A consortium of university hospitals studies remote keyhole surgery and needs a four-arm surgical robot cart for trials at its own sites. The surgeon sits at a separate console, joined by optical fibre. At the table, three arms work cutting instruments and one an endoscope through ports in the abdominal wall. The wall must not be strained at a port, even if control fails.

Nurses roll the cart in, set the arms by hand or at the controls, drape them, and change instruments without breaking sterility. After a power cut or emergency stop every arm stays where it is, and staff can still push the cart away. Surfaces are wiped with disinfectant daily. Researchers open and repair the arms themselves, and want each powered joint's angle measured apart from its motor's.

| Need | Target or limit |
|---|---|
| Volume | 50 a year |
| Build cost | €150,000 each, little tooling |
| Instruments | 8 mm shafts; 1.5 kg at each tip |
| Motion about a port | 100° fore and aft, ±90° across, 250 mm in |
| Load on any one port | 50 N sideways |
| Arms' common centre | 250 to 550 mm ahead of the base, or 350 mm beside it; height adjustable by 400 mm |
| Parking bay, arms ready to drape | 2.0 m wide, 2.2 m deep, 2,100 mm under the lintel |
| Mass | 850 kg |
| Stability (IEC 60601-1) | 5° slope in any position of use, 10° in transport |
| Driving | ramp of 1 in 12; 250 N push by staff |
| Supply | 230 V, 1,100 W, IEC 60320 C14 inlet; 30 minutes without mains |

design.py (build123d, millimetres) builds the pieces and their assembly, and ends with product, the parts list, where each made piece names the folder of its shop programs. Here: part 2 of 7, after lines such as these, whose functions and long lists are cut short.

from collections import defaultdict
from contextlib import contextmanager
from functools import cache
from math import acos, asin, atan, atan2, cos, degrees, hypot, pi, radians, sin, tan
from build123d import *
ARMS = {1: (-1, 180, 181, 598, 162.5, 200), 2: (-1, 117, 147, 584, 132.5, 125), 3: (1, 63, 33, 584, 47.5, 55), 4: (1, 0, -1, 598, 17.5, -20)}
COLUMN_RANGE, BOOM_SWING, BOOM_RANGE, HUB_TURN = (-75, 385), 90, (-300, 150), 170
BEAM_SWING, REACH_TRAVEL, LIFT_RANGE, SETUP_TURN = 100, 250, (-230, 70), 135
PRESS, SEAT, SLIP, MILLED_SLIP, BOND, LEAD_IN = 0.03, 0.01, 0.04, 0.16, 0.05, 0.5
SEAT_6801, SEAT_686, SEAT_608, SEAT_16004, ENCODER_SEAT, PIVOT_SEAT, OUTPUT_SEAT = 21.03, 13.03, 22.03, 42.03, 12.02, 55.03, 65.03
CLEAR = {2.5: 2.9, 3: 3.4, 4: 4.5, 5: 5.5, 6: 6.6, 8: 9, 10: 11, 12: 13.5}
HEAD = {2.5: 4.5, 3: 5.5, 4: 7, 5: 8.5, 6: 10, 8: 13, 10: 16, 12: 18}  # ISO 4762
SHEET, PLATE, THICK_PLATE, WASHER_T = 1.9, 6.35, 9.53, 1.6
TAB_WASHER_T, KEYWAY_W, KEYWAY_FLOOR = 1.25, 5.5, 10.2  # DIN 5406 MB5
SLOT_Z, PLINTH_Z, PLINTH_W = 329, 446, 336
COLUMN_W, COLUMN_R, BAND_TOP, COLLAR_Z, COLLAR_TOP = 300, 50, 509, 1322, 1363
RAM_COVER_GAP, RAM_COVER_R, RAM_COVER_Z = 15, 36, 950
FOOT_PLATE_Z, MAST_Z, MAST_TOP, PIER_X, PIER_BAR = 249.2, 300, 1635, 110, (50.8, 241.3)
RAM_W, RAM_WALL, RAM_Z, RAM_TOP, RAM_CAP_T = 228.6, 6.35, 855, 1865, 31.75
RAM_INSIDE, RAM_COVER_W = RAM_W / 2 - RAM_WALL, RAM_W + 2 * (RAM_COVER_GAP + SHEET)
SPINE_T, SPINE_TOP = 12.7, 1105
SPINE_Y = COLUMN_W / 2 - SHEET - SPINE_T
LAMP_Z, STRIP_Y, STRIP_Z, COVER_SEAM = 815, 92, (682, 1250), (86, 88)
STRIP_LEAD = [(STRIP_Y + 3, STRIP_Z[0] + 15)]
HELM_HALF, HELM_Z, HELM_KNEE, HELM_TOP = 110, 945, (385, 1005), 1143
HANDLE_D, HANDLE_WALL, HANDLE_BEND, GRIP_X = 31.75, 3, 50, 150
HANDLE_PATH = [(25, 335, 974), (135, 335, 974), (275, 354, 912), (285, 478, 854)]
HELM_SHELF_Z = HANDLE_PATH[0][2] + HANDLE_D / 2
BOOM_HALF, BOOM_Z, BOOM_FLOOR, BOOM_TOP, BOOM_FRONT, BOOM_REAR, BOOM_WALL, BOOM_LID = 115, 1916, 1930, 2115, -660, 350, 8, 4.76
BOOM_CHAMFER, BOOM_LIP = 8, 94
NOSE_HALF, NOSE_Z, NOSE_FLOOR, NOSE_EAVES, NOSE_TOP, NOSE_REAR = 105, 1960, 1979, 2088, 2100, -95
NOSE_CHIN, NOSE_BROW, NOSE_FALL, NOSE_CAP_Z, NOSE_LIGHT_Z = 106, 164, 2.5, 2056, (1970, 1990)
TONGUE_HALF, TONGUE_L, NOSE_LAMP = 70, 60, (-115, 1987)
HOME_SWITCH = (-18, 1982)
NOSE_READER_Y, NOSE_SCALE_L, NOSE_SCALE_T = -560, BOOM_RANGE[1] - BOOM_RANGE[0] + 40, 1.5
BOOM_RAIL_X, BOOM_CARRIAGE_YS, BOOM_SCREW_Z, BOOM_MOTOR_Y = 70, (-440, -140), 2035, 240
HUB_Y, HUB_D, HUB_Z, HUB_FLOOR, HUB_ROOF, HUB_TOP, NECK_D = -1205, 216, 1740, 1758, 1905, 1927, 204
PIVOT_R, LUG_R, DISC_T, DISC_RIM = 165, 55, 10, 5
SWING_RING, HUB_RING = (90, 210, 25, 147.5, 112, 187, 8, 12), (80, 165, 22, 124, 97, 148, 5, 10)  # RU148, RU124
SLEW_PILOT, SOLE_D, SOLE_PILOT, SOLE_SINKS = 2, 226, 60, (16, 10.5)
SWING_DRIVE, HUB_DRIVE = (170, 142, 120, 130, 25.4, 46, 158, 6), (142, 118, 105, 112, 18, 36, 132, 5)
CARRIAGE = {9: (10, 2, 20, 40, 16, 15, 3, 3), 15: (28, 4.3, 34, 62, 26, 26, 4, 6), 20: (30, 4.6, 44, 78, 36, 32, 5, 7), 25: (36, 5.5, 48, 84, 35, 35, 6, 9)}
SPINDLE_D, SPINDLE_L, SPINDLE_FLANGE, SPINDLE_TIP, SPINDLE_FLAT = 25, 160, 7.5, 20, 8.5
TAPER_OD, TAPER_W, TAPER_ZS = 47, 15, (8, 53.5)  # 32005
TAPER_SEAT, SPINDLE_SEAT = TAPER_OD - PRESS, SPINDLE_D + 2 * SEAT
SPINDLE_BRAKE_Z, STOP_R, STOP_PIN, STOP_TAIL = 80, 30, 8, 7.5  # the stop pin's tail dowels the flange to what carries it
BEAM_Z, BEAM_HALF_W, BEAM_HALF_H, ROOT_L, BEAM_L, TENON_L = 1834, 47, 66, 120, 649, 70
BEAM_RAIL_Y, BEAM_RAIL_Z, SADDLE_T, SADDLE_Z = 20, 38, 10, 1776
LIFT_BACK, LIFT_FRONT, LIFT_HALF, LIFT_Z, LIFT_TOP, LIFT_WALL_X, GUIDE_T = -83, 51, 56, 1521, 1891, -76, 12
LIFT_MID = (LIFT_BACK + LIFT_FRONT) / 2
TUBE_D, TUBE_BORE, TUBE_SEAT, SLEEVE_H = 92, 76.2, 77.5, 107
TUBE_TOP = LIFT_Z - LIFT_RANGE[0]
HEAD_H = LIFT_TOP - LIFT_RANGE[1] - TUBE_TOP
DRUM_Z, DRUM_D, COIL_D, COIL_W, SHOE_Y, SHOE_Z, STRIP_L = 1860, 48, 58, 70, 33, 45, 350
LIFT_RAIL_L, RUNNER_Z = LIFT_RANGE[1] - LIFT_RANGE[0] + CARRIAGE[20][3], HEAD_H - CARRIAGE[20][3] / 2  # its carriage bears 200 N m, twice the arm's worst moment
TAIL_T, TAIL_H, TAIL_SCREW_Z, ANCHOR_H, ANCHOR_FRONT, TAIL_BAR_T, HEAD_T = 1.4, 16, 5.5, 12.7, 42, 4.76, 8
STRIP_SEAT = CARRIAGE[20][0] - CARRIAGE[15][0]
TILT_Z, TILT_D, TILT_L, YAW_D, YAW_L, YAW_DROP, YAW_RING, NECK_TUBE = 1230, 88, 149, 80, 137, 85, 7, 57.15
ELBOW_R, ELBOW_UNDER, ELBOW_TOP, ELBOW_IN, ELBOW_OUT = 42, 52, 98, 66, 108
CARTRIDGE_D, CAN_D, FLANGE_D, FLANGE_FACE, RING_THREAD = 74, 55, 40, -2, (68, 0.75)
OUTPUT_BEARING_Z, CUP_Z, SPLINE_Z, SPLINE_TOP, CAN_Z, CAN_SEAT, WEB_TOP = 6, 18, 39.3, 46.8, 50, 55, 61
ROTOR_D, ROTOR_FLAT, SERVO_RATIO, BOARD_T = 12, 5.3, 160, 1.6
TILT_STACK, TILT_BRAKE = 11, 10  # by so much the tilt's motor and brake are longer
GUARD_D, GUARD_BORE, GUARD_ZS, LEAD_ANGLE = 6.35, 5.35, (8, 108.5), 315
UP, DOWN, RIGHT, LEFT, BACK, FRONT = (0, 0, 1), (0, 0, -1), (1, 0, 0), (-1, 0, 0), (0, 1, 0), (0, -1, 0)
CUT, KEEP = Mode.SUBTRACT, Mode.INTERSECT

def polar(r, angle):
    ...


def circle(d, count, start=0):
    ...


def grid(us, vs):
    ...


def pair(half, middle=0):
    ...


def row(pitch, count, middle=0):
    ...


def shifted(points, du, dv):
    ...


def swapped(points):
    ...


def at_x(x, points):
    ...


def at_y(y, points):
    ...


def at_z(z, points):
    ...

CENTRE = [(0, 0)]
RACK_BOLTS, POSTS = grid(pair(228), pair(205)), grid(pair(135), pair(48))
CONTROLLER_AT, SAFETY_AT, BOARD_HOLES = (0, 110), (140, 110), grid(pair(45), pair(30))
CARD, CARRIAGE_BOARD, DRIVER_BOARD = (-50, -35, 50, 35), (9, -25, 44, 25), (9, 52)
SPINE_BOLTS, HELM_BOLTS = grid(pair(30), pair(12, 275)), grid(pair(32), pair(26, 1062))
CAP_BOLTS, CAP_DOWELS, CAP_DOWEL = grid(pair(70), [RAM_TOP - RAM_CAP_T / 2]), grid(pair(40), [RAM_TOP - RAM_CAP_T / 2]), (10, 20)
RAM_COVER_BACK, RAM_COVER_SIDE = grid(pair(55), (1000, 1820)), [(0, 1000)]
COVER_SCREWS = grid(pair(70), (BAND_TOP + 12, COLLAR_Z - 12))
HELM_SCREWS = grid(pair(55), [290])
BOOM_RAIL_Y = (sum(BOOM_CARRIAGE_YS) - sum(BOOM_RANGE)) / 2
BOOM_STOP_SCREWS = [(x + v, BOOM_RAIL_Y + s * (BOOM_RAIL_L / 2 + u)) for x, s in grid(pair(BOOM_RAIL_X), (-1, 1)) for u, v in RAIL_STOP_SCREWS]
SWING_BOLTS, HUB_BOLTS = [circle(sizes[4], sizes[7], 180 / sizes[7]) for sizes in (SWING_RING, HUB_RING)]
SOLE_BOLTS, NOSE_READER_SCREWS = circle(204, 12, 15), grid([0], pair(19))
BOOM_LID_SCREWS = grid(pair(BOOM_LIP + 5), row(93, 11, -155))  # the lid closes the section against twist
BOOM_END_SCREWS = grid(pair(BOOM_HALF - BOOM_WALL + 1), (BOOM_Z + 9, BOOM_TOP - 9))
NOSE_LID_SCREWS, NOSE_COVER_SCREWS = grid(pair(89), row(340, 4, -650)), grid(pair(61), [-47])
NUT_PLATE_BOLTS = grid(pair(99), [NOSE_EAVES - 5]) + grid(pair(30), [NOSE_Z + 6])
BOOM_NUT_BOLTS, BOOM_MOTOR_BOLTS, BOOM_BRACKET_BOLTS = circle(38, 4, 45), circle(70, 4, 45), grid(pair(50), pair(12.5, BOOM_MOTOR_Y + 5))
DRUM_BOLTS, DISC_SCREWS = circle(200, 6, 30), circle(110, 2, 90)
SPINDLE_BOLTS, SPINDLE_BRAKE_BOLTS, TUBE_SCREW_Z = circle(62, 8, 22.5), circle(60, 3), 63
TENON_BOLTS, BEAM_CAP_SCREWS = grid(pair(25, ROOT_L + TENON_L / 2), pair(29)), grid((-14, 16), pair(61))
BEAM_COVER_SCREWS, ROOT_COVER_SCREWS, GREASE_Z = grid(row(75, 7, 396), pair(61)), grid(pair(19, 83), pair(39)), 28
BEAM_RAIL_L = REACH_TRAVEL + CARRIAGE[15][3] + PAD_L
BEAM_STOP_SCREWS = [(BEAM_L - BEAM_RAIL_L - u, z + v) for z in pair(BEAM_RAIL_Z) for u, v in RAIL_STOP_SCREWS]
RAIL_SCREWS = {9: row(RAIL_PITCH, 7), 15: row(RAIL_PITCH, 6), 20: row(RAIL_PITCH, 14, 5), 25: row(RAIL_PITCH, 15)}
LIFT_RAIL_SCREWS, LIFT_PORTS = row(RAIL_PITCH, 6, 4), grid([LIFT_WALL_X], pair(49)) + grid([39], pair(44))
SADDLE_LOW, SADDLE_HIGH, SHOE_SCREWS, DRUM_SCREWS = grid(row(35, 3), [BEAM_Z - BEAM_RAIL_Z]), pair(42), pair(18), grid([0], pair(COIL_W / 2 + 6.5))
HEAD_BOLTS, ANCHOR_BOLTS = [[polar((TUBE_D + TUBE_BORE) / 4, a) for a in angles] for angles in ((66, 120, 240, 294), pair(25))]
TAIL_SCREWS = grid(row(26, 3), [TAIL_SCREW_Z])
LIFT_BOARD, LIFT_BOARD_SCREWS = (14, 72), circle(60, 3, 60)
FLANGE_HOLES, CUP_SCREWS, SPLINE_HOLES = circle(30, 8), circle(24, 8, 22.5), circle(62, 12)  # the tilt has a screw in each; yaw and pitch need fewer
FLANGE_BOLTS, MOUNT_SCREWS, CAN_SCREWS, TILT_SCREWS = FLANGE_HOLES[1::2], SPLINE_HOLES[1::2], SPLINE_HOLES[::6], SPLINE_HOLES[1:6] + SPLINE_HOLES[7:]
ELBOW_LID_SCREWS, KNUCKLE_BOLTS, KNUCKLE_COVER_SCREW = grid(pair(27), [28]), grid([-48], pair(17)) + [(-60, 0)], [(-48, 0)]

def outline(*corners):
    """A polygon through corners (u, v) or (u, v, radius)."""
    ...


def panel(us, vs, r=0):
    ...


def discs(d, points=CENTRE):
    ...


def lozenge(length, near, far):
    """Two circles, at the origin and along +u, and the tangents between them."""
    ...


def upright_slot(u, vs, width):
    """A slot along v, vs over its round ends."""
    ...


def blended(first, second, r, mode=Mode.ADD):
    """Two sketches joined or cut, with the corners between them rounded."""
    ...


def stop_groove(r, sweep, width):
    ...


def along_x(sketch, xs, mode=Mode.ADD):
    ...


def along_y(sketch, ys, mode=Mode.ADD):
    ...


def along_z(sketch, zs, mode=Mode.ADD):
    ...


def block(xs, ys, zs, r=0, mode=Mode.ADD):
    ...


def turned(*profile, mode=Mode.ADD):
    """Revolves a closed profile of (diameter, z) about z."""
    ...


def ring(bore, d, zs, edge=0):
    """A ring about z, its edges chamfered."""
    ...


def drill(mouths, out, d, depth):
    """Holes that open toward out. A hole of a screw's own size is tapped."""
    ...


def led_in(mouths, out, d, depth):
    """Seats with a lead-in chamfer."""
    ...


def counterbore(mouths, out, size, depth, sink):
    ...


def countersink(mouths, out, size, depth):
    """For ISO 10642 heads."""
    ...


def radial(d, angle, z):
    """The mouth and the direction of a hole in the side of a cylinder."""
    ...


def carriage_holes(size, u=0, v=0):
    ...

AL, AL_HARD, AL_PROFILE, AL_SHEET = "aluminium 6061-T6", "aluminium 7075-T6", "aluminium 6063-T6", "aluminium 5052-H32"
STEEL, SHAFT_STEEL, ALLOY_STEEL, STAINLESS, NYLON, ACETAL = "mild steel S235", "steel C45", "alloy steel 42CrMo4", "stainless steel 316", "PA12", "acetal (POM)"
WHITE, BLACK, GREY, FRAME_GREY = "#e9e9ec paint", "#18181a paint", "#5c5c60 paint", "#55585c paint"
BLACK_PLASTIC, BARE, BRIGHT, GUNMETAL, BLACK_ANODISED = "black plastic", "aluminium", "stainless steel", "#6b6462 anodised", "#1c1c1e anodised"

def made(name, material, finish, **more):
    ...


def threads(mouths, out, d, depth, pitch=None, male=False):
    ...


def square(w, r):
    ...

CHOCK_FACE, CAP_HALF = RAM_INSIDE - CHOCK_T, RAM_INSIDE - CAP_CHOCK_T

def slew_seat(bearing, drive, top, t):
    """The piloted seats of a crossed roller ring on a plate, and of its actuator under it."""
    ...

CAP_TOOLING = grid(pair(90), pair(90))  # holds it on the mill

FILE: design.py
@made("Ram cap", STEEL, FRAME_GREY)
def make_ram_cap():
    """Eight dowels lead the boom's moment into the ram; their holes are reamed through its wall at assembly."""
    with BuildPart() as cap:
        block(pair(CAP_HALF), pair(CAP_HALF), (RAM_TOP - RAM_CAP_T, RAM_TOP), 12)
        slew_seat(SWING_RING, SWING_DRIVE, RAM_TOP, RAM_CAP_T)
        drill(at_z(RAM_TOP, CAP_TOOLING), UP, CLEAR[8], RAM_CAP_T)
        for s in (-1, 1):
            drill(at_y(s * CAP_HALF, CAP_BOLTS), (0, s, 0), 8, 19)
            drill(at_x(s * CAP_HALF, CAP_DOWELS), (s, 0, 0), CAP_DOWEL[0] - 0.02, 16)
            drill(at_y(s * CAP_HALF, CAP_DOWELS), (0, s, 0), CAP_DOWEL[0] - 0.02, 16)
    return cap.part


def column_skin(w, r, zs):
    along_z(square(w, r), zs)
    along_z(square(w - 2 * SHEET, r - SHEET), zs, CUT)


@made("Ram cover", AL_SHEET, WHITE)
def make_ram_cover():
    with BuildPart() as cover:
        column_skin(RAM_COVER_W, RAM_COVER_R, (RAM_COVER_Z, BOOM_Z - 3))
        drill(at_x(RAM_COVER_W / 2, RAM_COVER_SIDE), RIGHT, CLEAR[4], RAM_COVER_W)
        drill(at_y(RAM_COVER_W / 2, RAM_COVER_BACK), BACK, CLEAR[4], 5)
    return cover.part


HELM_CABLE = (62, 1052)


@made("Column cover", AL_SHEET, WHITE)
def make_column_cover():
    half = COLUMN_W / 2
    with BuildPart() as cover:
        column_skin(COLUMN_W, COLUMN_R, (BAND_TOP, COLLAR_Z))
        block(pair(half), (COVER_SEAM[0], half), (BAND_TOP, COLLAR_Z), mode=CUT)
        drill(at_y(-half, [(0, LAMP_Z)]), FRONT, 22.3, 5)
    return cover.part


@made("Column back", AL_SHEET, WHITE)
def make_column_back():
    half = COLUMN_W / 2
    with BuildPart() as back:
        column_skin(COLUMN_W, COLUMN_R, (BAND_TOP, COLLAR_Z))
        block(pair(half), (-half, COVER_SEAM[1]), (BAND_TOP, COLLAR_Z), mode=CUT)
        drill(at_y(half, COVER_SCREWS), BACK, CLEAR[3], 5)
        drill(at_y(half, HELM_BOLTS), BACK, CLEAR[8], 5)
        drill(at_y(half, [HELM_CABLE]), BACK, 14, 5)
        drill(at_x(half, STRIP_LEAD), RIGHT, 4.5, COLUMN_W)
    return back.part


@made("Lap strip", AL_SHEET, FRAME_GREY)
def make_lap_strip():
    """Bonded behind the seam between the column's cover and its back"""
    with BuildPart() as strip:
        along_x(panel((COVER_SEAM[0] - 20, COLUMN_W / 2 - COLUMN_R), (BAND_TOP + 24, COLLAR_Z - 24), 2), pair(SHEET / 2))
        drill(at_x(SHEET / 2, STRIP_LEAD), RIGHT, 4.5, SHEET)
    return strip.part


@made("Column band", NYLON, BLACK)
def make_column_band():
    """The rear half; the front one is the same. The cover stands on it, round its upstand."""
    with BuildPart() as band:
        along_z(square(COLUMN_W, COLUMN_R), (PLINTH_Z, BAND_TOP))
        along_z(square(COLUMN_W - 2 * SHEET, COLUMN_R - SHEET + 1), (BAND_TOP, BAND_TOP + 22))
        along_z(square(COLUMN_W - 16, COLUMN_R - 8), (PLINTH_Z + 5, BAND_TOP + 22), CUT)
        along_z(square(252, 30), (PLINTH_Z, BAND_TOP), CUT)
        block(pair(51), (100, COLUMN_W / 2 - SHEET + 0.2), (PLINTH_Z, BAND_TOP + 22), mode=CUT)
        block(pair(160), (-160, 0.1), (PLINTH_Z, BAND_TOP + 22), mode=CUT)
        drill(at_z(PLINTH_Z + 5, POSTS), UP, CLEAR[6], 5)
        drill(at_y(COLUMN_W / 2, COVER_SCREWS), BACK, 2.3, 12)
    return band.part


@made("Column collar", NYLON, BLACK)
def make_column_collar():
    with BuildPart() as collar:
        along_z(square(COLUMN_W - 2, COLUMN_R - 1), (COLLAR_Z, COLLAR_TOP))
        fillet(collar.edges().group_by(Axis.Z)[-1], 6)
        along_z(square(COLUMN_W - 2 * SHEET, COLUMN_R - SHEET + 1), (COLLAR_Z - 22, COLLAR_Z))
        along_z(square(COLUMN_W - 16, COLUMN_R - 8), (COLLAR_Z - 22, COLLAR_TOP - 4), CUT)
        along_z(square(RAM_COVER_W + 6, RAM_COVER_R + 3), (COLLAR_Z, COLLAR_TOP), CUT)
        block(pair(160), (-160, 0.1), (COLLAR_Z - 22, COLLAR_TOP), mode=CUT)
        drill(at_y(COLUMN_W / 2, COVER_SCREWS), BACK, 2.3, 12)
    return collar.part


@made("Helm spine", STEEL, FRAME_GREY)
def make_helm_spine():
    """Leads the push on the handle down to the foot plate"""
    with BuildPart() as spine:
        along_y(panel(pair(50), (FOOT_PLATE_Z - 4, SPINE_TOP), 5), (SPINE_Y, SPINE_Y + SPINE_T))
        drill(at_y(SPINE_Y, SPINE_BOLTS), FRONT, CLEAR[8], SPINE_T)
        drill(at_y(SPINE_Y, HELM_BOLTS), FRONT, 8, SPINE_T)
    return spine.part


@made("Helm bracket", STEEL, BLACK)
def make_helm_bracket():
    y, z, t = COLUMN_W / 2, HELM_SHELF_Z, PLATE
    with BuildPart() as bracket:
        along_x(outline((y, SPINE_TOP), (y, z, 10 + t), (360, z), (360, z + t), (y + t, z + t, 10), (y + t, SPINE_TOP)), pair(80))
        drill(at_y(y, HELM_BOLTS), FRONT, CLEAR[8], t)
        drill(at_y(y, [HELM_CABLE]), FRONT, 14, t)
        drill(at_z(z, HELM_SCREWS), DOWN, CLEAR[3], t)
    return bracket.part


HANDLE_POINTS = HANDLE_PATH + [(-x, y, z) for x, y, z in HANDLE_PATH[::-1]]


def handle_line():
    points = [Vector(p) for p in HANDLE_POINTS]
    with BuildLine() as line:
        start = points[0]
        for a, b, c in zip(points, points[1:], points[2:]):
            into, out = (b - a).normalized(), (c - b).normalized()
            half = radians(into.get_angle(out)) / 2
            lead = HANDLE_BEND * tan(half)
            Line(start, b - into * lead)
            start = b + out * lead
            ThreePointArc(b - into * lead, b + (out - into).normalized() * HANDLE_BEND * (1 / cos(half) - 1), start)
        Line(start, points[-1])
    return line.wire()


@made("Handle", STEEL, BLACK)
def make_handle():
    with BuildPart() as handle:
        with BuildSketch(Plane(HANDLE_POINTS[0], z_dir=RIGHT)):
            Circle(HANDLE_D / 2)
            Circle(HANDLE_D / 2 - HANDLE_WALL, mode=CUT)
        sweep(path=handle_line())
        drill(at_y(HANDLE_PATH[-1][1] - HANDLE_D / 2, grid(pair(GRIP_X), [HANDLE_PATH[-1][2]])), FRONT, 7, 6)  # the grip switches' leads
    return handle.part


HELM_DESK = Pos(0, *HELM_KNEE) * Rot(0, 0, 180) * Rot(45, 0, 0)  # y runs up the desk
JOYSTICKS, SCREEN_AT, HELM_BUTTONS = grid(pair(60), [32]), (0, 122), grid(pair(50), [198])


@made("Helm", "PETG", WHITE)
def make_helm():
    (y, z), front = HELM_KNEE, COLUMN_W / 2 + 0.5
    side = lambda t, past: outline((front - past, HELM_Z - past), (y - t, HELM_Z - past), (y - t, z - 0.41 * t, 30 - t),
                                   (y - HELM_TOP + z - 0.41 * t, HELM_TOP - t, 12 - t), (front - past, HELM_TOP - t))
    with BuildPart() as helm:
        along_x(side(0, 0), pair(HELM_HALF))
        fillet([e for e in helm.edges() if abs(e.center().X) > HELM_HALF - 1 and e.center().Z > HELM_Z + 1 and e.center().Y > front + 1], 6)
        along_x(side(3, 1), pair(HELM_HALF - 3), CUT)
        along_z(discs(12, HELM_SCREWS), (HELM_SHELF_Z + PLATE, z + y - HELM_SCREWS[0][1] - 6))
        for x, at in HELM_SCREWS:
            block(sorted((x, x / abs(x) * (HELM_HALF - 1))), pair(1.5, at), (HELM_SHELF_Z + 15, z + y - at - 3))
        for x in row(50, 4):  # ribs stand on the bracket, and take a blow on the stop button
            along_x(outline((front, SPINE_TOP), (front + 8, SPINE_TOP), (225, HELM_TOP - 2), (front, HELM_TOP - 2)), pair(1.5, x))
        drill(at_z(HELM_SHELF_Z + PLATE, HELM_SCREWS), DOWN, 2.3, 10)
        along_x(upright_slot(HANDLE_PATH[0][1], (900, HELM_SHELF_Z + 1), HANDLE_D + 2), pair(120), CUT)
        with Locations(HELM_DESK):
            drill(at_z(1, JOYSTICKS + [SCREEN_AT]), UP, 22.3, 6)
        drill(at_z(HELM_TOP, HELM_BUTTONS), UP, 22.3, 5)  # IEC 60947-5-1, 22 mm
    return helm.part


# ======== Boom
def symmetric(*half):
    """A section from its right half."""
    return outline(*half, *[(-u, *rest) for u, *rest in half[::-1]])


SOLE_Z = RAM_TOP - SLEW_PILOT + SWING_RING[2]


@made("Swing spacer", SHAFT_STEEL, "blackened steel")
def make_swing_spacer():
    """The boom's sole: piloted in ring and floor, it leads the moment out to the boom's walls"""
    t, bore, low, high = BOOM_Z - SOLE_Z, SWING_DRIVE[5], SWING_RING[0] - SLIP, SOLE_PILOT - SLIP
    with BuildPart() as spacer:
        turned((bore, -3), (low - 1, -3), (low, -2.5), (low, 0), (140, 0), (140, 2), (SOLE_D, 2), (SOLE_D, t), (high, t), (high, t + 2.5), (high - 1, t + 3), (bore + 4, t + 3), (bore, t + 1))
        counterbore(at_z(t, SWING_BOLTS), UP, 8, t, SOLE_SINKS[0])
        counterbore(at_z(0, SOLE_BOLTS), DOWN, 8, t, SOLE_SINKS[1])
    return spacer.part


def boom_eaves(proud=0):
    x, z = BOOM_HALF + proud, BOOM_TOP + proud
    return (x, z - BOOM_CHAMFER), (x - BOOM_CHAMFER, z)


@made("Boom housing", AL, WHITE)
def make_boom_housing():
    inside, top = BOOM_HALF - BOOM_WALL, BOOM_TOP - BOOM_LID
    with BuildPart() as housing:
        along_y(symmetric((BOOM_HALF, BOOM_Z, 6), *boom_eaves(), (inside - 1, BOOM_TOP), (inside - 1, top), (BOOM_LIP, top), (BOOM_LIP, top - 8), (inside, top - 8), (inside, BOOM_FLOOR, 5)), (BOOM_FRONT, BOOM_REAR))
        drill(at_z(BOOM_FLOOR, SWING_BOLTS), UP, HEAD[8] + 1, 14)  # the ring's screws pass through to the sole
        drill(at_z(BOOM_Z, SOLE_BOLTS), DOWN, 8, 15)
        led_in(at_z(BOOM_Z, CENTRE), DOWN, SOLE_PILOT, 14)
        drill(at_z(BOOM_FLOOR, shifted(grid(pair(BOOM_RAIL_X), RAIL_SCREWS[20]), 0, BOOM_RAIL_Y)), UP, 5, 14)
        drill(at_z(BOOM_FLOOR, BOOM_STOP_SCREWS), UP, 5, 14)
        drill(at_z(BOOM_FLOOR, BOOM_BRACKET_BOLTS), UP, 6, 14)
        drill(at_z(BOOM_FLOOR, shifted(NOSE_READER_SCREWS, 0, NOSE_READER_Y)), UP, 3, 9)
        drill(at_z(top, BOOM_LID_SCREWS), UP, 4, 8)
        drill(at_y(BOOM_REAR, BOOM_END_SCREWS), BACK, 4, 12)
        drill(at_y(BOOM_FRONT, BOOM_END_SCREWS[::2]), FRONT, 4, 12)
    return housing.part


@made("Boom lid", AL_SHEET, WHITE)
def make_boom_lid():
    with BuildPart() as lid:
        block(pair(BOOM_HALF - BOOM_WALL - 1.3), (BOOM_FRONT, BOOM_REAR), (BOOM_TOP - BOOM_LID, BOOM_TOP))
        countersink(at_z(BOOM_TOP, BOOM_LID_SCREWS), UP, 4, BOOM_LID)
    return lid.part


@made("Boom end", AL_SHEET, WHITE)
def make_boom_end():
    with BuildPart() as end:
        along_y(symmetric((BOOM_HALF, BOOM_Z, 6), *boom_eaves()), (BOOM_REAR, BOOM_REAR + PLATE))
        countersink(at_y(BOOM_REAR + PLATE, BOOM_END_SCREWS), BACK, 4, PLATE)
    return end.part


@made("Boom bezel", "PETG", WHITE)
def make_boom_bezel():
    with BuildPart() as bezel:
        along_y(symmetric((BOOM_HALF + 1, BOOM_Z, 7), *boom_eaves(1)), (BOOM_FRONT - 12, BOOM_FRONT))
        chamfer(bezel.edges().group_by(Axis.Y)[0], 3)
        along_y(panel(pair(NOSE_HALF + 1.5), (NOSE_Z - 1.5, NOSE_TOP + 1.5), 3), (BOOM_FRONT - 12, BOOM_FRONT), CUT)
        counterbore(at_y(BOOM_FRONT - 12, BOOM_END_SCREWS[::2]), FRONT, 4, 12, 7)
    return bezel.part


@made("Boom motor bracket", AL, BARE)
def make_boom_motor_bracket():
    y = BOOM_MOTOR_Y
    with BuildPart() as bracket:
        along_y(symmetric((60, BOOM_FLOOR), (60, BOOM_FLOOR + 14), (34, BOOM_FLOOR + 14, 7), (34, BOOM_SCREW_Z + 34, 6)), (y - 15, y + 25))
        block(pair(60), (y, y + 25), (BOOM_FLOOR + 30, BOOM_TOP), mode=CUT)
        drill(at_y(y, [(0, BOOM_SCREW_Z)]), BACK, 50 + SLIP, 15)
        drill(at_y(y, shifted(BOOM_MOTOR_BOLTS, 0, BOOM_SCREW_Z)), BACK, 5, 15)
        drill(at_z(BOOM_FLOOR + 14, BOOM_BRACKET_BOLTS), UP, CLEAR[6], 14)
        drill(at_y(y, [HOME_SWITCH]), BACK, 12, 15)  # M12 x 1
    return bracket.part


NOSE_CARRIAGE_HOLES = [(x, y) for u, v in grid(BOOM_CARRIAGE_YS, pair(BOOM_RAIL_X)) for y, x in carriage_holes(20, u, v)]


@made("Nose", AL, WHITE)
def make_nose():
    """A closed box, for the arms twist it with up to 700 N m; a key reaches the floor's screws through its roof."""
    bolts = shifted(HUB_BOLTS, 0, HUB_Y) + NOSE_CARRIAGE_HOLES
    ys = (HUB_Y - TONGUE_L, NOSE_REAR)
    with BuildPart() as nose:
        along_y(symmetric((NOSE_HALF, NOSE_Z, 12), (NOSE_HALF, NOSE_EAVES)), ys)
        along_y(symmetric((99, NOSE_FLOOR, 5), (99, NOSE_EAVES - 19), (93, NOSE_EAVES - 13), (93, NOSE_EAVES - 5)), ys, CUT)
        for xs in ((-120, -TONGUE_HALF), (TONGUE_HALF, 120)):
            block(xs, (ys[0], HUB_Y), (NOSE_Z, NOSE_TOP), mode=CUT)
        block(pair(NOSE_HALF), (ys[0], HUB_Y), (NOSE_FLOOR, NOSE_TOP), mode=CUT)
        drill(at_z(NOSE_Z, bolts), DOWN, CLEAR[5], NOSE_FLOOR - NOSE_Z)
        drill(at_z(NOSE_EAVES, bolts), UP, 11, 5)
        drill(at_z(NOSE_Z, [(0, HUB_Y)]), DOWN, 25, NOSE_FLOOR - NOSE_Z)
        drill(at_z(NOSE_FLOOR, shifted(NOSE_COVER_SCREWS, 0, HUB_Y)), UP, 4, 12)
        drill(at_z(NOSE_EAVES, NOSE_LID_SCREWS), UP, 3, 5)
        drill(at_y(NOSE_REAR, NUT_PLATE_BOLTS), BACK, 5, 15)
        block(pair(5.1), pair(NOSE_SCALE_L / 2 + 0.5, NOSE_READER_Y + sum(BOOM_RANGE) / 2), (NOSE_Z, NOSE_Z + NOSE_SCALE_T), mode=CUT)  # the scale lies flush in it
    return nose.part


@made("Nose lid", AL_PROFILE, BLACK)
def make_nose_lid():
    with BuildPart() as lid:
        along_y(symmetric((79, NOSE_TOP - 5), (84, NOSE_EAVES), (NOSE_HALF, NOSE_EAVES), (NOSE_HALF, NOSE_TOP - 4), (NOSE_HALF - 4, NOSE_TOP)), (HUB_Y, NOSE_REAR))
        counterbore(at_z(NOSE_TOP, NOSE_LID_SCREWS), UP, 3, 12, 6)
    return lid.part


NUT_PLATE_T, NOSE_CABLE = 15, (-60, 2000)


@made("Nut plate", AL, BARE)
def make_nut_plate():
    y = NOSE_REAR + NUT_PLATE_T
    with BuildPart() as plate:
        along_y(panel(pair(NOSE_HALF), (NOSE_Z, NOSE_EAVES + 6), 4), (NOSE_REAR, y))
        counterbore(at_y(y, NUT_PLATE_BOLTS), BACK, 5, NUT_PLATE_T, 5.5)
        drill(at_y(y, [(0, BOOM_SCREW_Z), NOSE_CABLE]), BACK, 28.5, NUT_PLATE_T)
        drill(at_y(y, shifted(BOOM_NUT_BOLTS, 0, BOOM_SCREW_Z)), BACK, 5, NUT_PLATE_T)
    return plate.part


def prow_section(z, wall, past=0):
    """The nose's rounded front, from the hub's axis; it leans forward as it rises."""
    reach = NOSE_CHIN + (NOSE_BROW - NOSE_CHIN) * (z - NOSE_Z) / (NOSE_EAVES - NOSE_Z) - wall
    x, r = NOSE_HALF - wall, 60 - wall
    return Plane.XY.offset(z) * outline((-x, past), (-x, -reach, r), (x, -reach, r), (x, past))


def prow(zs, wall=0, past=0, mode=Mode.ADD):
    loft([prow_section(z, wall, past) for z in zs], ruled=True, mode=mode)


def nose_cap_side():
    return outline((-200, NOSE_CAP_Z), (-26, NOSE_CAP_Z), (-3, NOSE_EAVES), (1, NOSE_EAVES), (1, NOSE_TOP), (-200, NOSE_TOP))


@made("Nose cover", NYLON, WHITE)
def make_nose_cover():
    with BuildPart() as cover:
        loft([prow_section(NOSE_Z, 8), prow_section(NOSE_Z + 2.5, 2.5), prow_section(NOSE_Z + 8, 0), prow_section(NOSE_EAVES, 0)], ruled=True)
        prow((NOSE_FLOOR + 4, NOSE_TOP), 5, 1, CUT)
        along_x(nose_cap_side(), pair(120), CUT)
        block(pair(TONGUE_HALF + 0.3), (-TONGUE_L - 0.5, 1), (NOSE_Z, NOSE_FLOOR), mode=CUT)
        along_z(discs(114), (NOSE_Z, NOSE_TOP), CUT)
        drill(at_z(NOSE_FLOOR + 4, NOSE_COVER_SCREWS), UP, CLEAR[4], 4)
        drill(at_y(-140, [(0, NOSE_LAMP[1])]), FRONT, 5.1, 32)
    return cover.part


@made("Nose cap", NYLON, BLACK)
def make_nose_cap():
    with BuildPart() as cap:
        brow = lambda z, wall, past=0: Pos(0, 0, z) * Rot(NOSE_FALL, 0, 0) * Pos(0, 0, -NOSE_EAVES) * prow_section(NOSE_EAVES, wall, past)
        loft([prow_section(NOSE_CAP_Z, 0), brow(NOSE_TOP - 4, 0), brow(NOSE_TOP, 4)], ruled=True)
        loft([prow_section(NOSE_CAP_Z - 1, 6, 1), brow(NOSE_TOP - 5, 6, 1)], ruled=True, mode=CUT)
        along_x(nose_cap_side(), pair(120), KEEP)
    return cap.part


@made("Nose light", NYLON, "#fffdf6 plastic")
def make_nose_light():
    lo, hi = NOSE_LIGHT_Z
    with BuildPart() as light:
        prow((lo, hi), -2.4)
        prow((lo - 1, hi + 1), 0, 1, CUT)
        along_x(panel((-200, -58), (lo + 0.5, hi - 0.5), 8), pair(120), KEEP)
    return light.part


# ======== Hub, about its own axis
@made("Neck", AL, GUNMETAL)
def make_neck():
    with BuildPart() as neck:
        turned((HUB_RING[0], NOSE_Z), (NECK_D, NOSE_Z), (NECK_D, HUB_TOP + 1), (NECK_D - 12, HUB_TOP + 1), (NECK_D - 12, NOSE_Z - 4), (HUB_RING[0], NOSE_Z - 4))
        drill(at_z(NOSE_Z, HUB_BOLTS), UP, CLEAR[5], 4)
    return neck.part


HUB_SPACER_Z = HUB_TOP - SLEW_PILOT + HUB_RING[2]


@made("Hub spacer", AL, BARE)
def make_hub_spacer():
    """Its spigots centre the neck on the ring."""
    t, pilot = NOSE_Z - 4 - HUB_SPACER_Z, HUB_RING[0] - SLIP
    with BuildPart() as spacer:
        ring(72, pilot, (-3, t + 3), LEAD_IN)
        ring(72, 118, (0, t))
        drill(at_z(t, HUB_BOLTS), UP, CLEAR[5], t)
    return spacer.part


PIVOTS = [polar(PIVOT_R, arm[1]) for arm in ARMS.values()]


def hub_plan():
    with BuildSketch() as lugs:
        add(outline(*PIVOTS[::-1]))
        offset(amount=LUG_R)
    return blended(lugs.sketch, discs(HUB_D), 20)


@made("Hub roof", AL, WHITE)
def make_hub_roof():
    t = HUB_TOP - HUB_ROOF
    with BuildPart() as roof:
        along_z(hub_plan(), (HUB_ROOF, HUB_TOP))
        slew_seat(HUB_RING, HUB_DRIVE, HUB_TOP, t)
        counterbore(at_z(HUB_TOP, DRUM_BOLTS), UP, 6, t, 9)
        led_in(at_z(HUB_ROOF, PIVOTS), DOWN, SPINDLE_TIP + SLIP, 15)
    return roof.part


@made("Hub floor", AL, WHITE)
def make_hub_floor():
    t = HUB_FLOOR - HUB_Z
    with BuildPart() as floor:
        along_z(hub_plan(), (HUB_Z, HUB_FLOOR))
        counterbore(at_z(HUB_Z, DRUM_BOLTS), DOWN, 6, t, 6.5)
        led_in(at_z(HUB_FLOOR, PIVOTS), UP, 30, 3.5)
        for pivot, arm in zip(PIVOTS, ARMS.values()):
            with Locations(Pos(*pivot) * Rot(0, 0, arm[5])):
                counterbore(at_z(HUB_Z, SPINDLE_BOLTS), DOWN, 4, t, 7.5)
                led_in(at_z(HUB_FLOOR, [(STOP_R, 0)]), UP, STOP_PIN + 0.1, STOP_TAIL + 1)
        block(pair(CARD[2] + 2.5), pair(CARD[3] + 2.5), (HUB_Z, HUB_FLOOR), 7, CUT)
        drill(at_z(HUB_Z, DISC_SCREWS), DOWN, 4, 10)
    return floor.part


@made("Hub drum", AL, WHITE)
def make_hub_drum():
    with BuildPart() as drum:
        ring(186, HUB_D, (HUB_FLOOR, HUB_ROOF))
        drill(at_z(HUB_ROOF, DRUM_BOLTS), UP, 6, 18)
        drill(at_z(HUB_FLOOR, DRUM_BOLTS), DOWN, 6, 18)
        for arm in ARMS.values():
            drill(*radial(HUB_D, arm[1], BEAM_Z + ROOT_CABLE_Z), 16, 20)
    return drum.part

@made("Hub disc", AL, WHITE)
def make_hub_disc():
    """Carries the aiming laser and the hub board, which come out below with it."""
    with BuildPart() as disc:
        turned((12.1, -DISC_T), (126, -DISC_T), (130, 2 - DISC_T), (130, -DISC_RIM), (124, -DISC_RIM), (124, 0), (12.1, 0))
        countersink(at_z(-DISC_T, DISC_SCREWS), DOWN, 4, DISC_T)
        drill(at_z(0, BOARD_HOLES), UP, 3, 8.5)
    return disc.part


# ======== Beam: x outward from its pivot, the lift on +y
def washer_keyway(zs):
    along_x(upright_slot(0, zs, KEYWAY_W), (KEYWAY_FLOOR, SPINDLE_D), CUT)


@made("Spindle", SHAFT_STEEL, "blackened steel")
def make_spindle():
    """Hollow shaft of the beam swing and of the set-up turn; M25 x 1.5 and a keyway for a KM5 nut on its MB5 washer, a flat for the brake"""
    seat, tip, flange = SPINDLE_SEAT, SPINDLE_TIP, SPINDLE_FLANGE
    with BuildPart() as spindle:
        turned((12, -3), (29, -3), (30 - SLIP, -2.5), (30 - SLIP, 0), (72, 0), (72, flange), (31, flange), (31, TAPER_ZS[0]), (seat, TAPER_ZS[0]), (seat, 66),
               (SPINDLE_D, 67), (SPINDLE_D, 78), (SPINDLE_D - 2, 79), (tip, 79), (tip, SPINDLE_L - 1), (tip - 2, SPINDLE_L), (12, SPINDLE_L))
        block((SPINDLE_FLAT, 12), pair(10), (SPINDLE_BRAKE_Z + 2, SPINDLE_L), mode=CUT)
        washer_keyway((65, SPINDLE_BRAKE_Z + 3))
        drill(at_z(flange, SPINDLE_BOLTS), UP, 4, flange)
        drill(at_z(flange, [(STOP_R, 0)]), UP, STOP_PIN - 0.02, flange)
    return spindle.part


def spindle_seats(sweep):
    """Two taper bearing seats back to back, the brake's screws and the groove of the stop pin."""
    low, high = TAPER_ZS
    drill(at_z(SPINDLE_BRAKE_Z, CENTRE), UP, 41, SPINDLE_BRAKE_Z)
    led_in(at_z(low, CENTRE), DOWN, TAPER_SEAT, TAPER_W)
    led_in(at_z(SPINDLE_BRAKE_Z, CENTRE), UP, TAPER_SEAT, SPINDLE_BRAKE_Z - high)
    drill(at_z(SPINDLE_BRAKE_Z, SPINDLE_BRAKE_BOLTS), UP, 5, 12)
    along_z(stop_groove(STOP_R, sweep - 1, STOP_PIN + 0.6), (low, low + 5), CUT)


ROOT_CABLE_Z = 44


@made("Beam root", AL, WHITE)
def make_beam_root():
    w, middle = BEAM_HALF_W, BEAM_Z - HUB_FLOOR
    zs = pair(middle - TAPER_ZS[0], middle)
    with BuildPart() as root:
        along_z(discs(2 * w), zs)
        block((0, ROOT_L), pair(w), zs)
        block((ROOT_L, ROOT_L + TENON_L), pair(12), pair(56.5, middle))
        drill(at_z(zs[1], CENTRE), UP, 80, zs[1] - SPINDLE_BRAKE_Z)
        spindle_seats(BEAM_SWING)
        along_x(panel(pair(32), (middle - 16, middle + 50), 5), (-w, -33), CUT)  # cable window
        drill(at_y(12, shifted(TENON_BOLTS, 0, middle)), BACK, 8, 24)
        drill(at_x(ROOT_L + TENON_L, [(0, middle + ROOT_CABLE_Z)]), RIGHT, 14, 160)
        along_z(root_cover_plan(0.5), (zs[0], zs[0] + SHEET), CUT)
        block((60, 96), pair(31), (zs[0], zs[0] + 45), 10, CUT)  # lightens it
        drill(at_z(zs[0] + SHEET, ROOT_COVER_SCREWS), DOWN, 3, 9)
        for s in (-1, 1):
            drill(at_y(s * w, [(0, GREASE_Z)]), (0, s, 0), 4, 30)  # grease goes in between the bearings here
    return root.part


def root_cover_plan(play=0):
    return panel((57 - play, 109 + play), pair(44 + play), 5 + play)


@made("Root cover", AL_SHEET, WHITE)
def make_root_cover():
    with BuildPart() as cover:
        along_z(root_cover_plan(), (0, SHEET))
        drill(at_z(SHEET, ROOT_COVER_SCREWS), UP, CLEAR[3], SHEET)
    return cover.part


BEAM_CABLE_X = 280


@made("Beam", AL_PROFILE, WHITE)
def make_beam():
    w, h, seat, xs = BEAM_HALF_W, BEAM_HALF_H, BEAM_RAIL_Y, (ROOT_L, BEAM_L)
    with BuildPart() as beam:
        along_x(outline((SHEET - w, -h, 3), (w, -h), (w, 5 - h), (seat, 5 - h, 2), (seat, h - 5, 2), (w, h - 5), (w, h), (SHEET - w, h, 3)), xs)
        along_x(panel((-12.3, 12), pair(58), 1), xs, CUT)
        along_x(panel((-41, -16.3), pair(58), 3), xs, CUT)
        drill(at_y(seat, TENON_BOLTS), BACK, CLEAR[8], 10)
        drill(at_y(seat, [(BEAM_CABLE_X, 0)]), BACK, 20, 10)
        drill(at_y(seat, shifted(grid(RAIL_SCREWS[15], pair(BEAM_RAIL_Z)), BEAM_L - BEAM_RAIL_L / 2, 0)), BACK, 4, 10)
        drill(at_y(seat, BEAM_STOP_SCREWS), BACK, 5, 10)
        drill(at_y(SHEET - w, BEAM_COVER_SCREWS), FRONT, 3, 9)
        drill(at_x(BEAM_L, BEAM_CAP_SCREWS), RIGHT, 4, 10)
    return beam.part


@made("Beam cover", AL_SHEET, WHITE)
def make_beam_cover():
    w, h, t = BEAM_HALF_W, BEAM_HALF_H, SHEET
    with BuildPart() as cover:
        along_x(outline((w, h), (w, h + t), (-w, h + t, 2 * t), (-w, -h - t, 2 * t), (w, -h - t), (w, -h), (t - w, -h, t), (t - w, h, t)), (ROOT_L + 1, BEAM_L))
        drill(at_y(-w, BEAM_COVER_SCREWS), FRONT, CLEAR[3], t)
    return cover.part


@made("Beam cap", AL_SHEET, WHITE)
def make_beam_cap():
    with BuildPart() as cap:
        along_x(panel(pair(BEAM_HALF_W), pair(BEAM_HALF_H + SHEET), 2 * SHEET), (BEAM_L, BEAM_L + PLATE))
        countersink(at_x(BEAM_L + PLATE, BEAM_CAP_SCREWS), RIGHT, 4, PLATE)
    return cap.part


SADDLE_SCREWS = [p for z in pair(BEAM_RAIL_Z, BEAM_Z) for p in carriage_holes(15, 0, z)] + grid(SHOE_SCREWS, [BEAM_Z])
LIFT_CABLE_X = -62


@made("Saddle", AL, WHITE)
def make_saddle():
    with BuildPart() as saddle:
        along_y(panel(pair(66), (SADDLE_Z, LIFT_TOP)), (0, SADDLE_T))
        counterbore(at_y(SADDLE_T, SADDLE_SCREWS), BACK, 4, SADDLE_T, 5)
        drill(at_y(SADDLE_T, SADDLE_LOW), BACK, 5, SADDLE_T)
        drill(at_y(SADDLE_T, grid(pair(LIFT_MID - LIFT_CABLE_X), [BEAM_Z])), BACK, 16, SADDLE_T)
        drill(at_z(LIFT_TOP, grid(SADDLE_HIGH, [SADDLE_T / 2])), UP, 5, 14)
    return saddle.part


# ======== Lift, about its tube
def lift_plan(side=0):
    """With side, it reaches over the saddle."""
    y = LIFT_HALF + side
    return outline((LIFT_BACK, -y, 6), (LIFT_FRONT, -y, 6 if side else 22), (LIFT_FRONT, LIFT_HALF, 22), (LIFT_BACK, LIFT_HALF, 6))


LIFT_MIDDLE, LIFT_BUTTON_Z, LIFT_BOLTS = LIFT_TOP - LIFT_RAIL_L / 2, 1715, shifted(SADDLE_LOW[1:], LIFT_MID, 0)
RUB_AT, RUB_SCREWS, RUB_T = (12, 1647), grid([0], row(68, 4)), 5
WALL_SCREWS, WALL_SCREW_Z, DRAPE_HOLES = row(57, 3), 1610, grid(pair(9), (1529, 1549))
LIFT_STRIP_Z, COWL_R, COWL_ZS = LIFT_TOP - 1 - STRIP_L / 2, 104, (1768, LIFT_TOP)
COWL_SCREWS, STRIP_HOLES = grid([23], pair(42)), shifted(grid(WALL_SCREWS, [0]), WALL_SCREW_Z - LIFT_STRIP_Z, 0)


def lift_housing(hand):
    zs, wall = (LIFT_Z, LIFT_TOP), LIFT_HALF - 5
    room = [(LIFT_WALL_X, 14), (LIFT_WALL_X + STRIP_SEAT, 16), (LIFT_WALL_X + STRIP_SEAT, 44, 1), (-70, 44, 2), (-70, wall, 2), (27, wall, 4), (47, 27, 4)]
    with BuildPart() as housing:
        along_z(lift_plan(), zs)
        along_z(outline(*room, *[(x, -y, *r) for x, y, *r in room[::-1]]), zs, CUT)
        drill(at_z(LIFT_TOP, LIFT_PORTS), UP, 4, 12)
        drill(at_z(LIFT_Z, LIFT_PORTS), DOWN, 4, 12)
        countersink(at_x(LIFT_BACK, shifted(grid([0], LIFT_RAIL_SCREWS), 0, LIFT_MIDDLE)), LEFT, 6, 8)
        drill(at_x(LIFT_BACK, [(0, LIFT_BUTTON_Z)]), LEFT, 22.5, 8)
        counterbore(at_x(LIFT_BACK, shifted(grid(pair(SHOE_Y), WALL_SCREWS), 0, WALL_SCREW_Z)), LEFT, 2.5, 10, 2.8)
        drill(at_x(LIFT_BACK, DRAPE_HOLES), LEFT, 3, 8)  # for the drape's hook
        drill(at_x(LIFT_BACK, [(hand * (y - LIFT_HALF), z + sum(COWL_ZS) / 2) for y, z in COWL_SCREWS]), LEFT, 3, 10)
        near = (0, -hand, 0)
        drill(at_y(-hand * LIFT_HALF, LIFT_BOLTS), near, CLEAR[5], 8)
        drill(at_y(hand * LIFT_HALF, LIFT_BOLTS), (0, hand, 0), 10.5, 8)  # for the key
        drill(at_y(-hand * LIFT_HALF, [(LIFT_CABLE_X + 2, BEAM_Z)]), near, 14, 8)
        countersink(at_y(-hand * LIFT_HALF, shifted(RUB_SCREWS, *RUB_AT)), near, 2.5, 8)
    return housing.part


@made("Left lift housing", AL_PROFILE, WHITE)
def make_left_lift_housing():
    return lift_housing(-1)


@made("Right lift housing", AL_PROFILE, WHITE)
def make_right_lift_housing():
    return lift_housing(1)


@made("Loop strip", "stainless steel 304", BRIGHT)
def make_loop_strip():
    """The cable loops roll on it"""
    with BuildPart() as strip:
        block(pair(80), pair(9), (0, SHEET), 3)
        drill(at_z(SHEET, grid(WALL_SCREWS, [0])), UP, 2.5, SHEET)
    return strip.part


@made("Lift cowl", NYLON, WHITE)
def make_lift_cowl():
    """A quarter round that fills the corner between lift and beam; a key reaches its screws through the curved wall."""
    half = (COWL_ZS[1] - COWL_ZS[0]) / 2
    with BuildPart() as cowl:
        along_z(discs(2 * COWL_R) & panel((-COWL_R, 0), (0, COWL_R)), pair(half))
        along_z(discs(2 * COWL_R - 5) & panel((-COWL_R, -3), (0, COWL_R)), pair(half - 2.5), CUT)
        drill(at_x(0, COWL_SCREWS), RIGHT, CLEAR[3], 3)
        drill(at_x(-COWL_R, COWL_SCREWS), LEFT, 7, 10)
    return cowl.part


@made("Rub strip", ACETAL, "white plastic")
def make_rub_strip():
    """Backs the tube when the arm is pushed sideways"""
    with BuildPart() as strip:
        along_y(panel(pair(5), pair(110), 2), pair(RUB_T / 2))
        drill(at_y(RUB_T / 2, RUB_SCREWS), BACK, 2.5, RUB_T)
    return strip.part


@made("Lift roof", AL_SHEET, WHITE)
def make_lift_roof():
    """Turned over for the left hand."""
    t = THICK_PLATE
    with BuildPart() as roof:
        along_z(lift_plan(SADDLE_T), pair(t / 2))
        drill(at_z(t / 2, LIFT_PORTS), UP, CLEAR[4], t)
        drill(at_z(t / 2, DRUM_SCREWS + shifted(grid(SADDLE_HIGH, [-LIFT_HALF - SADDLE_T / 2]), LIFT_MID, 0)), UP, CLEAR[5], t)
    return roof.part


@made("Tube guide", ACETAL, "#e9e9ec plastic")
def make_tube_guide():
    with BuildPart() as guide:
        along_z(lift_plan(), (LIFT_Z - GUIDE_T, LIFT_Z))
        drill(at_z(LIFT_Z, CENTRE), UP, TUBE_D + 0.3, GUIDE_T)
        block((LIFT_WALL_X - 1, 0), pair(24), (LIFT_TOP - LIFT_RAIL_L - 0.5, LIFT_Z), 5, CUT)  # the rail's end and its carriage dip in here
        counterbore(at_z(LIFT_Z - GUIDE_T, LIFT_PORTS), DOWN, 4, GUIDE_T, 6.5)
    return guide.part


SPINDLE_Z, TUBE_SPIGOT = TILT_Z + ELBOW_TOP, 83
TUBE_SCREW_ANGLES = (45, 135, 225, 315)


@made("Lift tube", AL, GUNMETAL)
def make_lift_tube():
    end, shoulder, step = SPINDLE_Z + 55, SPINDLE_Z + SPINDLE_BRAKE_Z, SPINDLE_Z + SLEEVE_H + 0.5
    with BuildPart() as tube:
        turned((TUBE_BORE, shoulder), (TUBE_SEAT, shoulder), (TUBE_SEAT, end + LEAD_IN), (TUBE_SEAT + 1, end), (TUBE_SPIGOT - 1, end), (TUBE_SPIGOT, end + LEAD_IN),
               (TUBE_SPIGOT, step), (TUBE_D, step), (TUBE_D, TUBE_TOP - LEAD_IN), (TUBE_D - 1, TUBE_TOP), (TUBE_BORE, TUBE_TOP))
        drill(at_z(TUBE_TOP, HEAD_BOLTS + ANCHOR_BOLTS), UP, 4, 12)
        for angle in TUBE_SCREW_ANGLES:
            countersink(*radial(TUBE_SPIGOT, angle, SPINDLE_Z + TUBE_SCREW_Z), 4, 6)
    return tube.part


HEAD_X, HEAD_CABLE_Z, RUNNER_SCREWS = LIFT_WALL_X + CARRIAGE[20][0], 16, swapped(carriage_holes(20, RUNNER_Z))
HEAD_RIB_Y, HEAD_RIB_END, HEAD_RIB_TOP, HEAD_RIB_R = 41, 9, 23, 10


@made("Tube head", AL, BARE)
def make_tube_head():
    """Hangs the tube from the rail's carriage, and stops the lift on guide and roof. Two ribs lead the arm's moment past the bore into the upright"""
    plan = outline((HEAD_X, -46), (46, -46, 45.9), (46, 46, 45.9), (HEAD_X, 46))
    with BuildPart() as head:
        along_z(plan, (0, HEAD_T))
        along_z(plan & panel((HEAD_X, HEAD_RIB_END), pair(46)), (HEAD_T, HEAD_RIB_TOP))
        block((HEAD_X + 11, 46), pair(HEAD_RIB_Y), (HEAD_T, HEAD_RIB_TOP), HEAD_RIB_R, CUT)
        block((HEAD_X, HEAD_X + 11), pair(46), (HEAD_T, HEAD_H))
        drill(at_z(HEAD_T, CENTRE), UP, 50, HEAD_T)
        drill(at_z(HEAD_T, HEAD_BOLTS + ANCHOR_BOLTS), UP, CLEAR[4], HEAD_T)
        drill(at_z(HEAD_T, LIFT_BOARD_SCREWS), UP, 3, HEAD_T)
        drill(at_x(HEAD_X, grid(pair(SHOE_Y), [HEAD_CABLE_Z])), LEFT, 13, 11 + HEAD_RIB_R)  # cable way
        drill(at_x(HEAD_X, RUNNER_SCREWS), LEFT, CLEAR[5], 11)
        drill(at_x(HEAD_X, shifted(grid(pair(SHOE_Y), SHOE_SCREWS), 0, SHOE_Z)), LEFT, CLEAR[4], 11)
    return head.part


@made("Spring anchor", AL_HARD, BARE)
def make_spring_anchor():
    """Its upright face is tangent to the coil, so the spring's end stays straight. Two screws tie it through the head into the tube, and bear 17 times the arm's weight"""
    half = [(COIL_D / 2, COIL_W / 2), (ANCHOR_FRONT - 4.5, COIL_W / 2), (ANCHOR_FRONT, COIL_W / 2 - 5)]
    with BuildPart() as anchor:
        along_z(outline(*[(x, -y) for x, y in half], *half[::-1]), (0, ANCHOR_H))
        drill(at_z(ANCHOR_H, ANCHOR_BOLTS), UP, CLEAR[4], ANCHOR_H)
        drill(at_x(ANCHOR_FRONT, TAIL_SCREWS), RIGHT, CLEAR[4], ANCHOR_FRONT - COIL_D / 2)
    return anchor.part


@made("Spring clamp", "stainless steel 304", BRIGHT)
def make_spring_clamp():
    """Three screws pass through every ply into it, so that the others still hold if one ply breaks"""
    face = COIL_D / 2 - TAIL_T
    with BuildPart() as bar:
        along_x(panel(pair(COIL_W / 2), pair(5, TAIL_SCREW_Z), 1), (face - TAIL_BAR_T, face))
        drill(at_x(face, TAIL_SCREWS), RIGHT, 4, TAIL_BAR_T)
    return bar.part


@made("Lift board", "FR4", "green")
def make_lift_board():
    """Hangs in the tube under its head; it switches the arm's four set-up brakes and reads their sensors"""
    with BuildPart() as board:
        ring(*LIFT_BOARD, (0, BOARD_T))
        drill(at_z(BOARD_T, LIFT_BOARD_SCREWS), UP, 3.2, BOARD_T)
    return board.part


@made("Turn housing", AL, BARE)
def make_turn_housing():
    with BuildPart() as housing:
        turned((0, TAPER_ZS[0]), (TUBE_SEAT - 0.1, TAPER_ZS[0]), (TUBE_SEAT - 0.1, SPINDLE_BRAKE_Z - 0.3), (TUBE_SEAT - 0.7, SPINDLE_BRAKE_Z), (0, SPINDLE_BRAKE_Z))
        spindle_seats(2 * SETUP_TURN)
        for angle in TUBE_SCREW_ANGLES:
            drill(*radial(TUBE_SEAT, angle, TUBE_SCREW_Z), 4, 11)
    return housing.part


@made("Sleeve", NYLON, WHITE)
def make_sleeve():
    with BuildPart() as sleeve:
        turned((72.4, 0), (2 * ELBOW_R, 0), (TUBE_D + 1, SLEEVE_H), (TUBE_D - 4, SLEEVE_H), (2 * ELBOW_R - 4, 5), (72.4, 5))
    return sleeve.part


# ======== Wrist
ELBOW_WELL, ELBOW_CABLE_Z = ELBOW_IN + 10, 60


@made("Elbow", AL, WHITE)
def make_elbow():
    """From the set-up turn round to the tilt joint; the two axes cross at its origin."""
    r = ELBOW_R
    with BuildPart() as elbow:
        along_x(outline((0, ELBOW_UNDER), (ELBOW_IN, ELBOW_UNDER, 10), (ELBOW_IN, 0), (ELBOW_OUT, 0), (ELBOW_OUT, ELBOW_TOP, 26), (0, ELBOW_TOP)), pair(r))
        along_z(discs(2 * r), (ELBOW_UNDER, ELBOW_TOP))
        along_y(discs(2 * r), (ELBOW_IN, ELBOW_OUT))
        led_in(at_z(ELBOW_TOP, CENTRE), UP, 30, ELBOW_TOP - ELBOW_UNDER - 2)
        counterbore(at_z(ELBOW_UNDER, SPINDLE_BOLTS), DOWN, 4, ELBOW_TOP - ELBOW_UNDER, 11.5)
        for x, y in (spot for spot in SPINDLE_BOLTS if spot[1] < 15):  # notches let cleaning fluid out of the counterbores
            along_z(Pos(x, y) * Rot(0, 0, degrees(atan2(y, x))) * lozenge(20, 2.5, 2.5), (ELBOW_UNDER, ELBOW_UNDER + 2.5), CUT)
        led_in(at_z(ELBOW_TOP, grid(pair(STOP_R), [0])), UP, STOP_PIN + 0.1, STOP_TAIL + 1)
        drill(at_y(ELBOW_IN, CENTRE), FRONT, FLANGE_D + SLIP, -FLANGE_FACE)
        along_y(upright_slot(0, (-22, 68), 44), (ELBOW_WELL, ELBOW_OUT), CUT)
        along_y(upright_slot(0, (-32, 71), 64), (ELBOW_OUT - SHEET, ELBOW_OUT), CUT)
        drill(at_y(ELBOW_WELL, FLANGE_HOLES), BACK, CLEAR[5], 10)
        drill(at_y(ELBOW_WELL, CENTRE), BACK, 13, 10)
        drill(at_y(ELBOW_WELL, [(0, ELBOW_CABLE_Z)]), BACK, 9, ELBOW_WELL)
        drill(at_y(ELBOW_OUT - SHEET, ELBOW_LID_SCREWS), BACK, 3, 9)
    return elbow.part


@made("Elbow lid", AL_SHEET, WHITE)
def make_elbow_lid():
    with BuildPart() as lid:
        along_y(upright_slot(0, (-31.7, 70.7), 63.4), (ELBOW_OUT - SHEET, ELBOW_OUT))
        drill(at_y(ELBOW_OUT, ELBOW_LID_SCREWS), BACK, CLEAR[3], SHEET)
    return lid.part


def drum(d, z0, z1, bolts):
    """Takes a cartridge against its web; the cable hole looks along +x, and a cap snaps into the far end."""
    bore = CARTRIDGE_D + 0.1
    with BuildPart() as part:
        turned((bore + 1, z0), (d - 1, z0), (d, z0 + LEAD_IN), (d, z1), (bore, z1), (bore, z1 - 11), (bore + 1.6, z1 - 11), (bore + 1.6, z1 - 15), (bore, z1 - 15),
               (bore, WEB_TOP), (CAN_D + 1, WEB_TOP), (CAN_D + 1, CAN_SEAT), (bore, CAN_SEAT), (bore, z0 + LEAD_IN))
        drill(at_z(WEB_TOP, bolts), UP, CLEAR[3], WEB_TOP - CAN_SEAT)
        drill(at_z(WEB_TOP, [polar(30, LEAD_ANGLE)]), UP, 6.5, WEB_TOP - CAN_SEAT)  # the stator's lead passes here as the cartridge goes in
        drill(*radial(d, 0, 72), 16, 12)
    return part.part


@made("Tilt drum", AL, WHITE)
def make_tilt_drum():
    return drum(TILT_D, 1, TILT_L, TILT_SCREWS)


@made("Yaw drum", AL, WHITE)
def make_yaw_drum():
    return drum(YAW_D, YAW_RING, YAW_L, MOUNT_SCREWS)


@made("Wrist neck", AL, WHITE)
def make_wrist_neck():
    """Coped to both drums and welded between them; the tilt axis is its y axis."""
    with BuildPart() as neck:
        ring(NECK_TUBE - 12.7, NECK_TUBE, (-55.5, -35))
        along_y(discs(TILT_D), pair(40), CUT)
        along_x(discs(YAW_D, [(0, -YAW_DROP)]), pair(40), CUT)
    return neck.part


def drum_cap(d, crown):
    skirt = CARTRIDGE_D - 0.3
    with BuildPart() as cap:
        turned((0, crown), (d, crown, crown - 1), (d, 0), (skirt, 0), (skirt, -14.5), (skirt - 3, -14.5), (skirt - 3, crown - 2.5), (0, crown - 2.5))
        barb = Plane.XZ * outline(*shifted([(-0.3, -10.8), (0.7, -11.4), (0.7, -12), (-0.3, -14.3)], skirt / 2, 0))
        for angle in (0, 120, 240):
            revolve(Rot(0, 0, angle) * barb, Axis.Z, 16)
        block((d / 2 - 2, d), pair(4), (0, 1.2), mode=CUT)  # for a blade to lever it off
    return cap.part


@made("Tilt cap", NYLON, WHITE)
def make_tilt_cap():
    return drum_cap(TILT_D, 8)


@made("Yaw cap", NYLON, WHITE)
def make_yaw_cap():
    return drum_cap(YAW_D, 6)


@made("Yaw ring", AL, BLACK_ANODISED)
def make_yaw_ring():
    with BuildPart() as part:
        ring(CARTRIDGE_D + BOND, YAW_D - 1, (1, YAW_RING))
    return part.part


# ======== Servo cartridge of tilt, yaw and pitch
@made("Gear housing", AL, BARE, threads=threads([(0, 0, 1)], DOWN, RING_THREAD[0], 4, RING_THREAD[1]))
def make_gear_housing():
    d, thread, seat = CARTRIDGE_D, RING_THREAD[0], OUTPUT_BEARING_Z
    with BuildPart() as housing:
        turned((thread, 1), (d - 1, 1), (d, 1.5), (d, 42), (70 + SLIP, 42), (70 + SLIP, SPLINE_Z), (53, SPLINE_Z), (53, CUP_Z), (59, CUP_Z), (59, seat + 10), (OUTPUT_SEAT, seat + 10), (OUTPUT_SEAT, seat + 0.7), (66, seat + 0.2), (thread, seat + 0.2))
        drill(at_z(SPLINE_Z, SPLINE_HOLES), UP, 3, 11)
    return housing.part


@made("Bearing ring", AL, BLACK_ANODISED, threads=threads([(0, 0, 1)], DOWN, RING_THREAD[0], 4, RING_THREAD[1], male=True))
def make_bearing_ring():
    """Screwed against the output bearing's outer ring by a pin spanner; it carries the lip seal."""
    d, z = RING_THREAD[0], OUTPUT_BEARING_Z
    with BuildPart() as part:
        turned((47, 1), (d - 1, 1), (d, 1.5), (d, z - 1.6), (d - 1.2, z - 1), (d - 1.2, z), (58, z), (58, z - 0.7), (47, z - 0.7))
        drill(at_z(1, circle(60, 2)), DOWN, 3.2, 2.5)
    return part.part


@made("Output flange", SHAFT_STEEL, "blackened steel")
def make_output_flange():
    d, face, shoulder, seat = FLANGE_D + 2 * SEAT, FLANGE_FACE, OUTPUT_BEARING_Z + 10, GUARD_D + BOND
    with BuildPart() as flange:
        turned((9, face), (d - 1, face), (d, face + LEAD_IN), (d, shoulder), (45, shoulder), (45, CUP_Z), (16 - SLIP, CUP_Z), (16 - SLIP, CUP_Z + 2.5), (15, CUP_Z + 3),
               (seat + 1, CUP_Z + 3), (seat, CUP_Z + 2.5), (seat, GUARD_ZS[0]), (5.5, GUARD_ZS[0]), (5.5, face + 3))
        drill(at_z(face, FLANGE_HOLES), DOWN, 5, 11)
        drill(at_z(CUP_Z, CUP_SCREWS), UP, 5, 9)
    return flange.part


@made("Guard tube", STAINLESS, BRIGHT)
def make_guard_tube():
    """Turns with the output: it keeps the cable off the spinning rotor, and carries the joint's own encoder ring."""
    return plain(GUARD_BORE, GUARD_D, GUARD_ZS)


@made("Tilt guard tube", STAINLESS, BRIGHT)
def make_tilt_guard_tube():
    return plain(GUARD_BORE, GUARD_D, (GUARD_ZS[0], GUARD_ZS[1] + TILT_STACK + TILT_BRAKE))
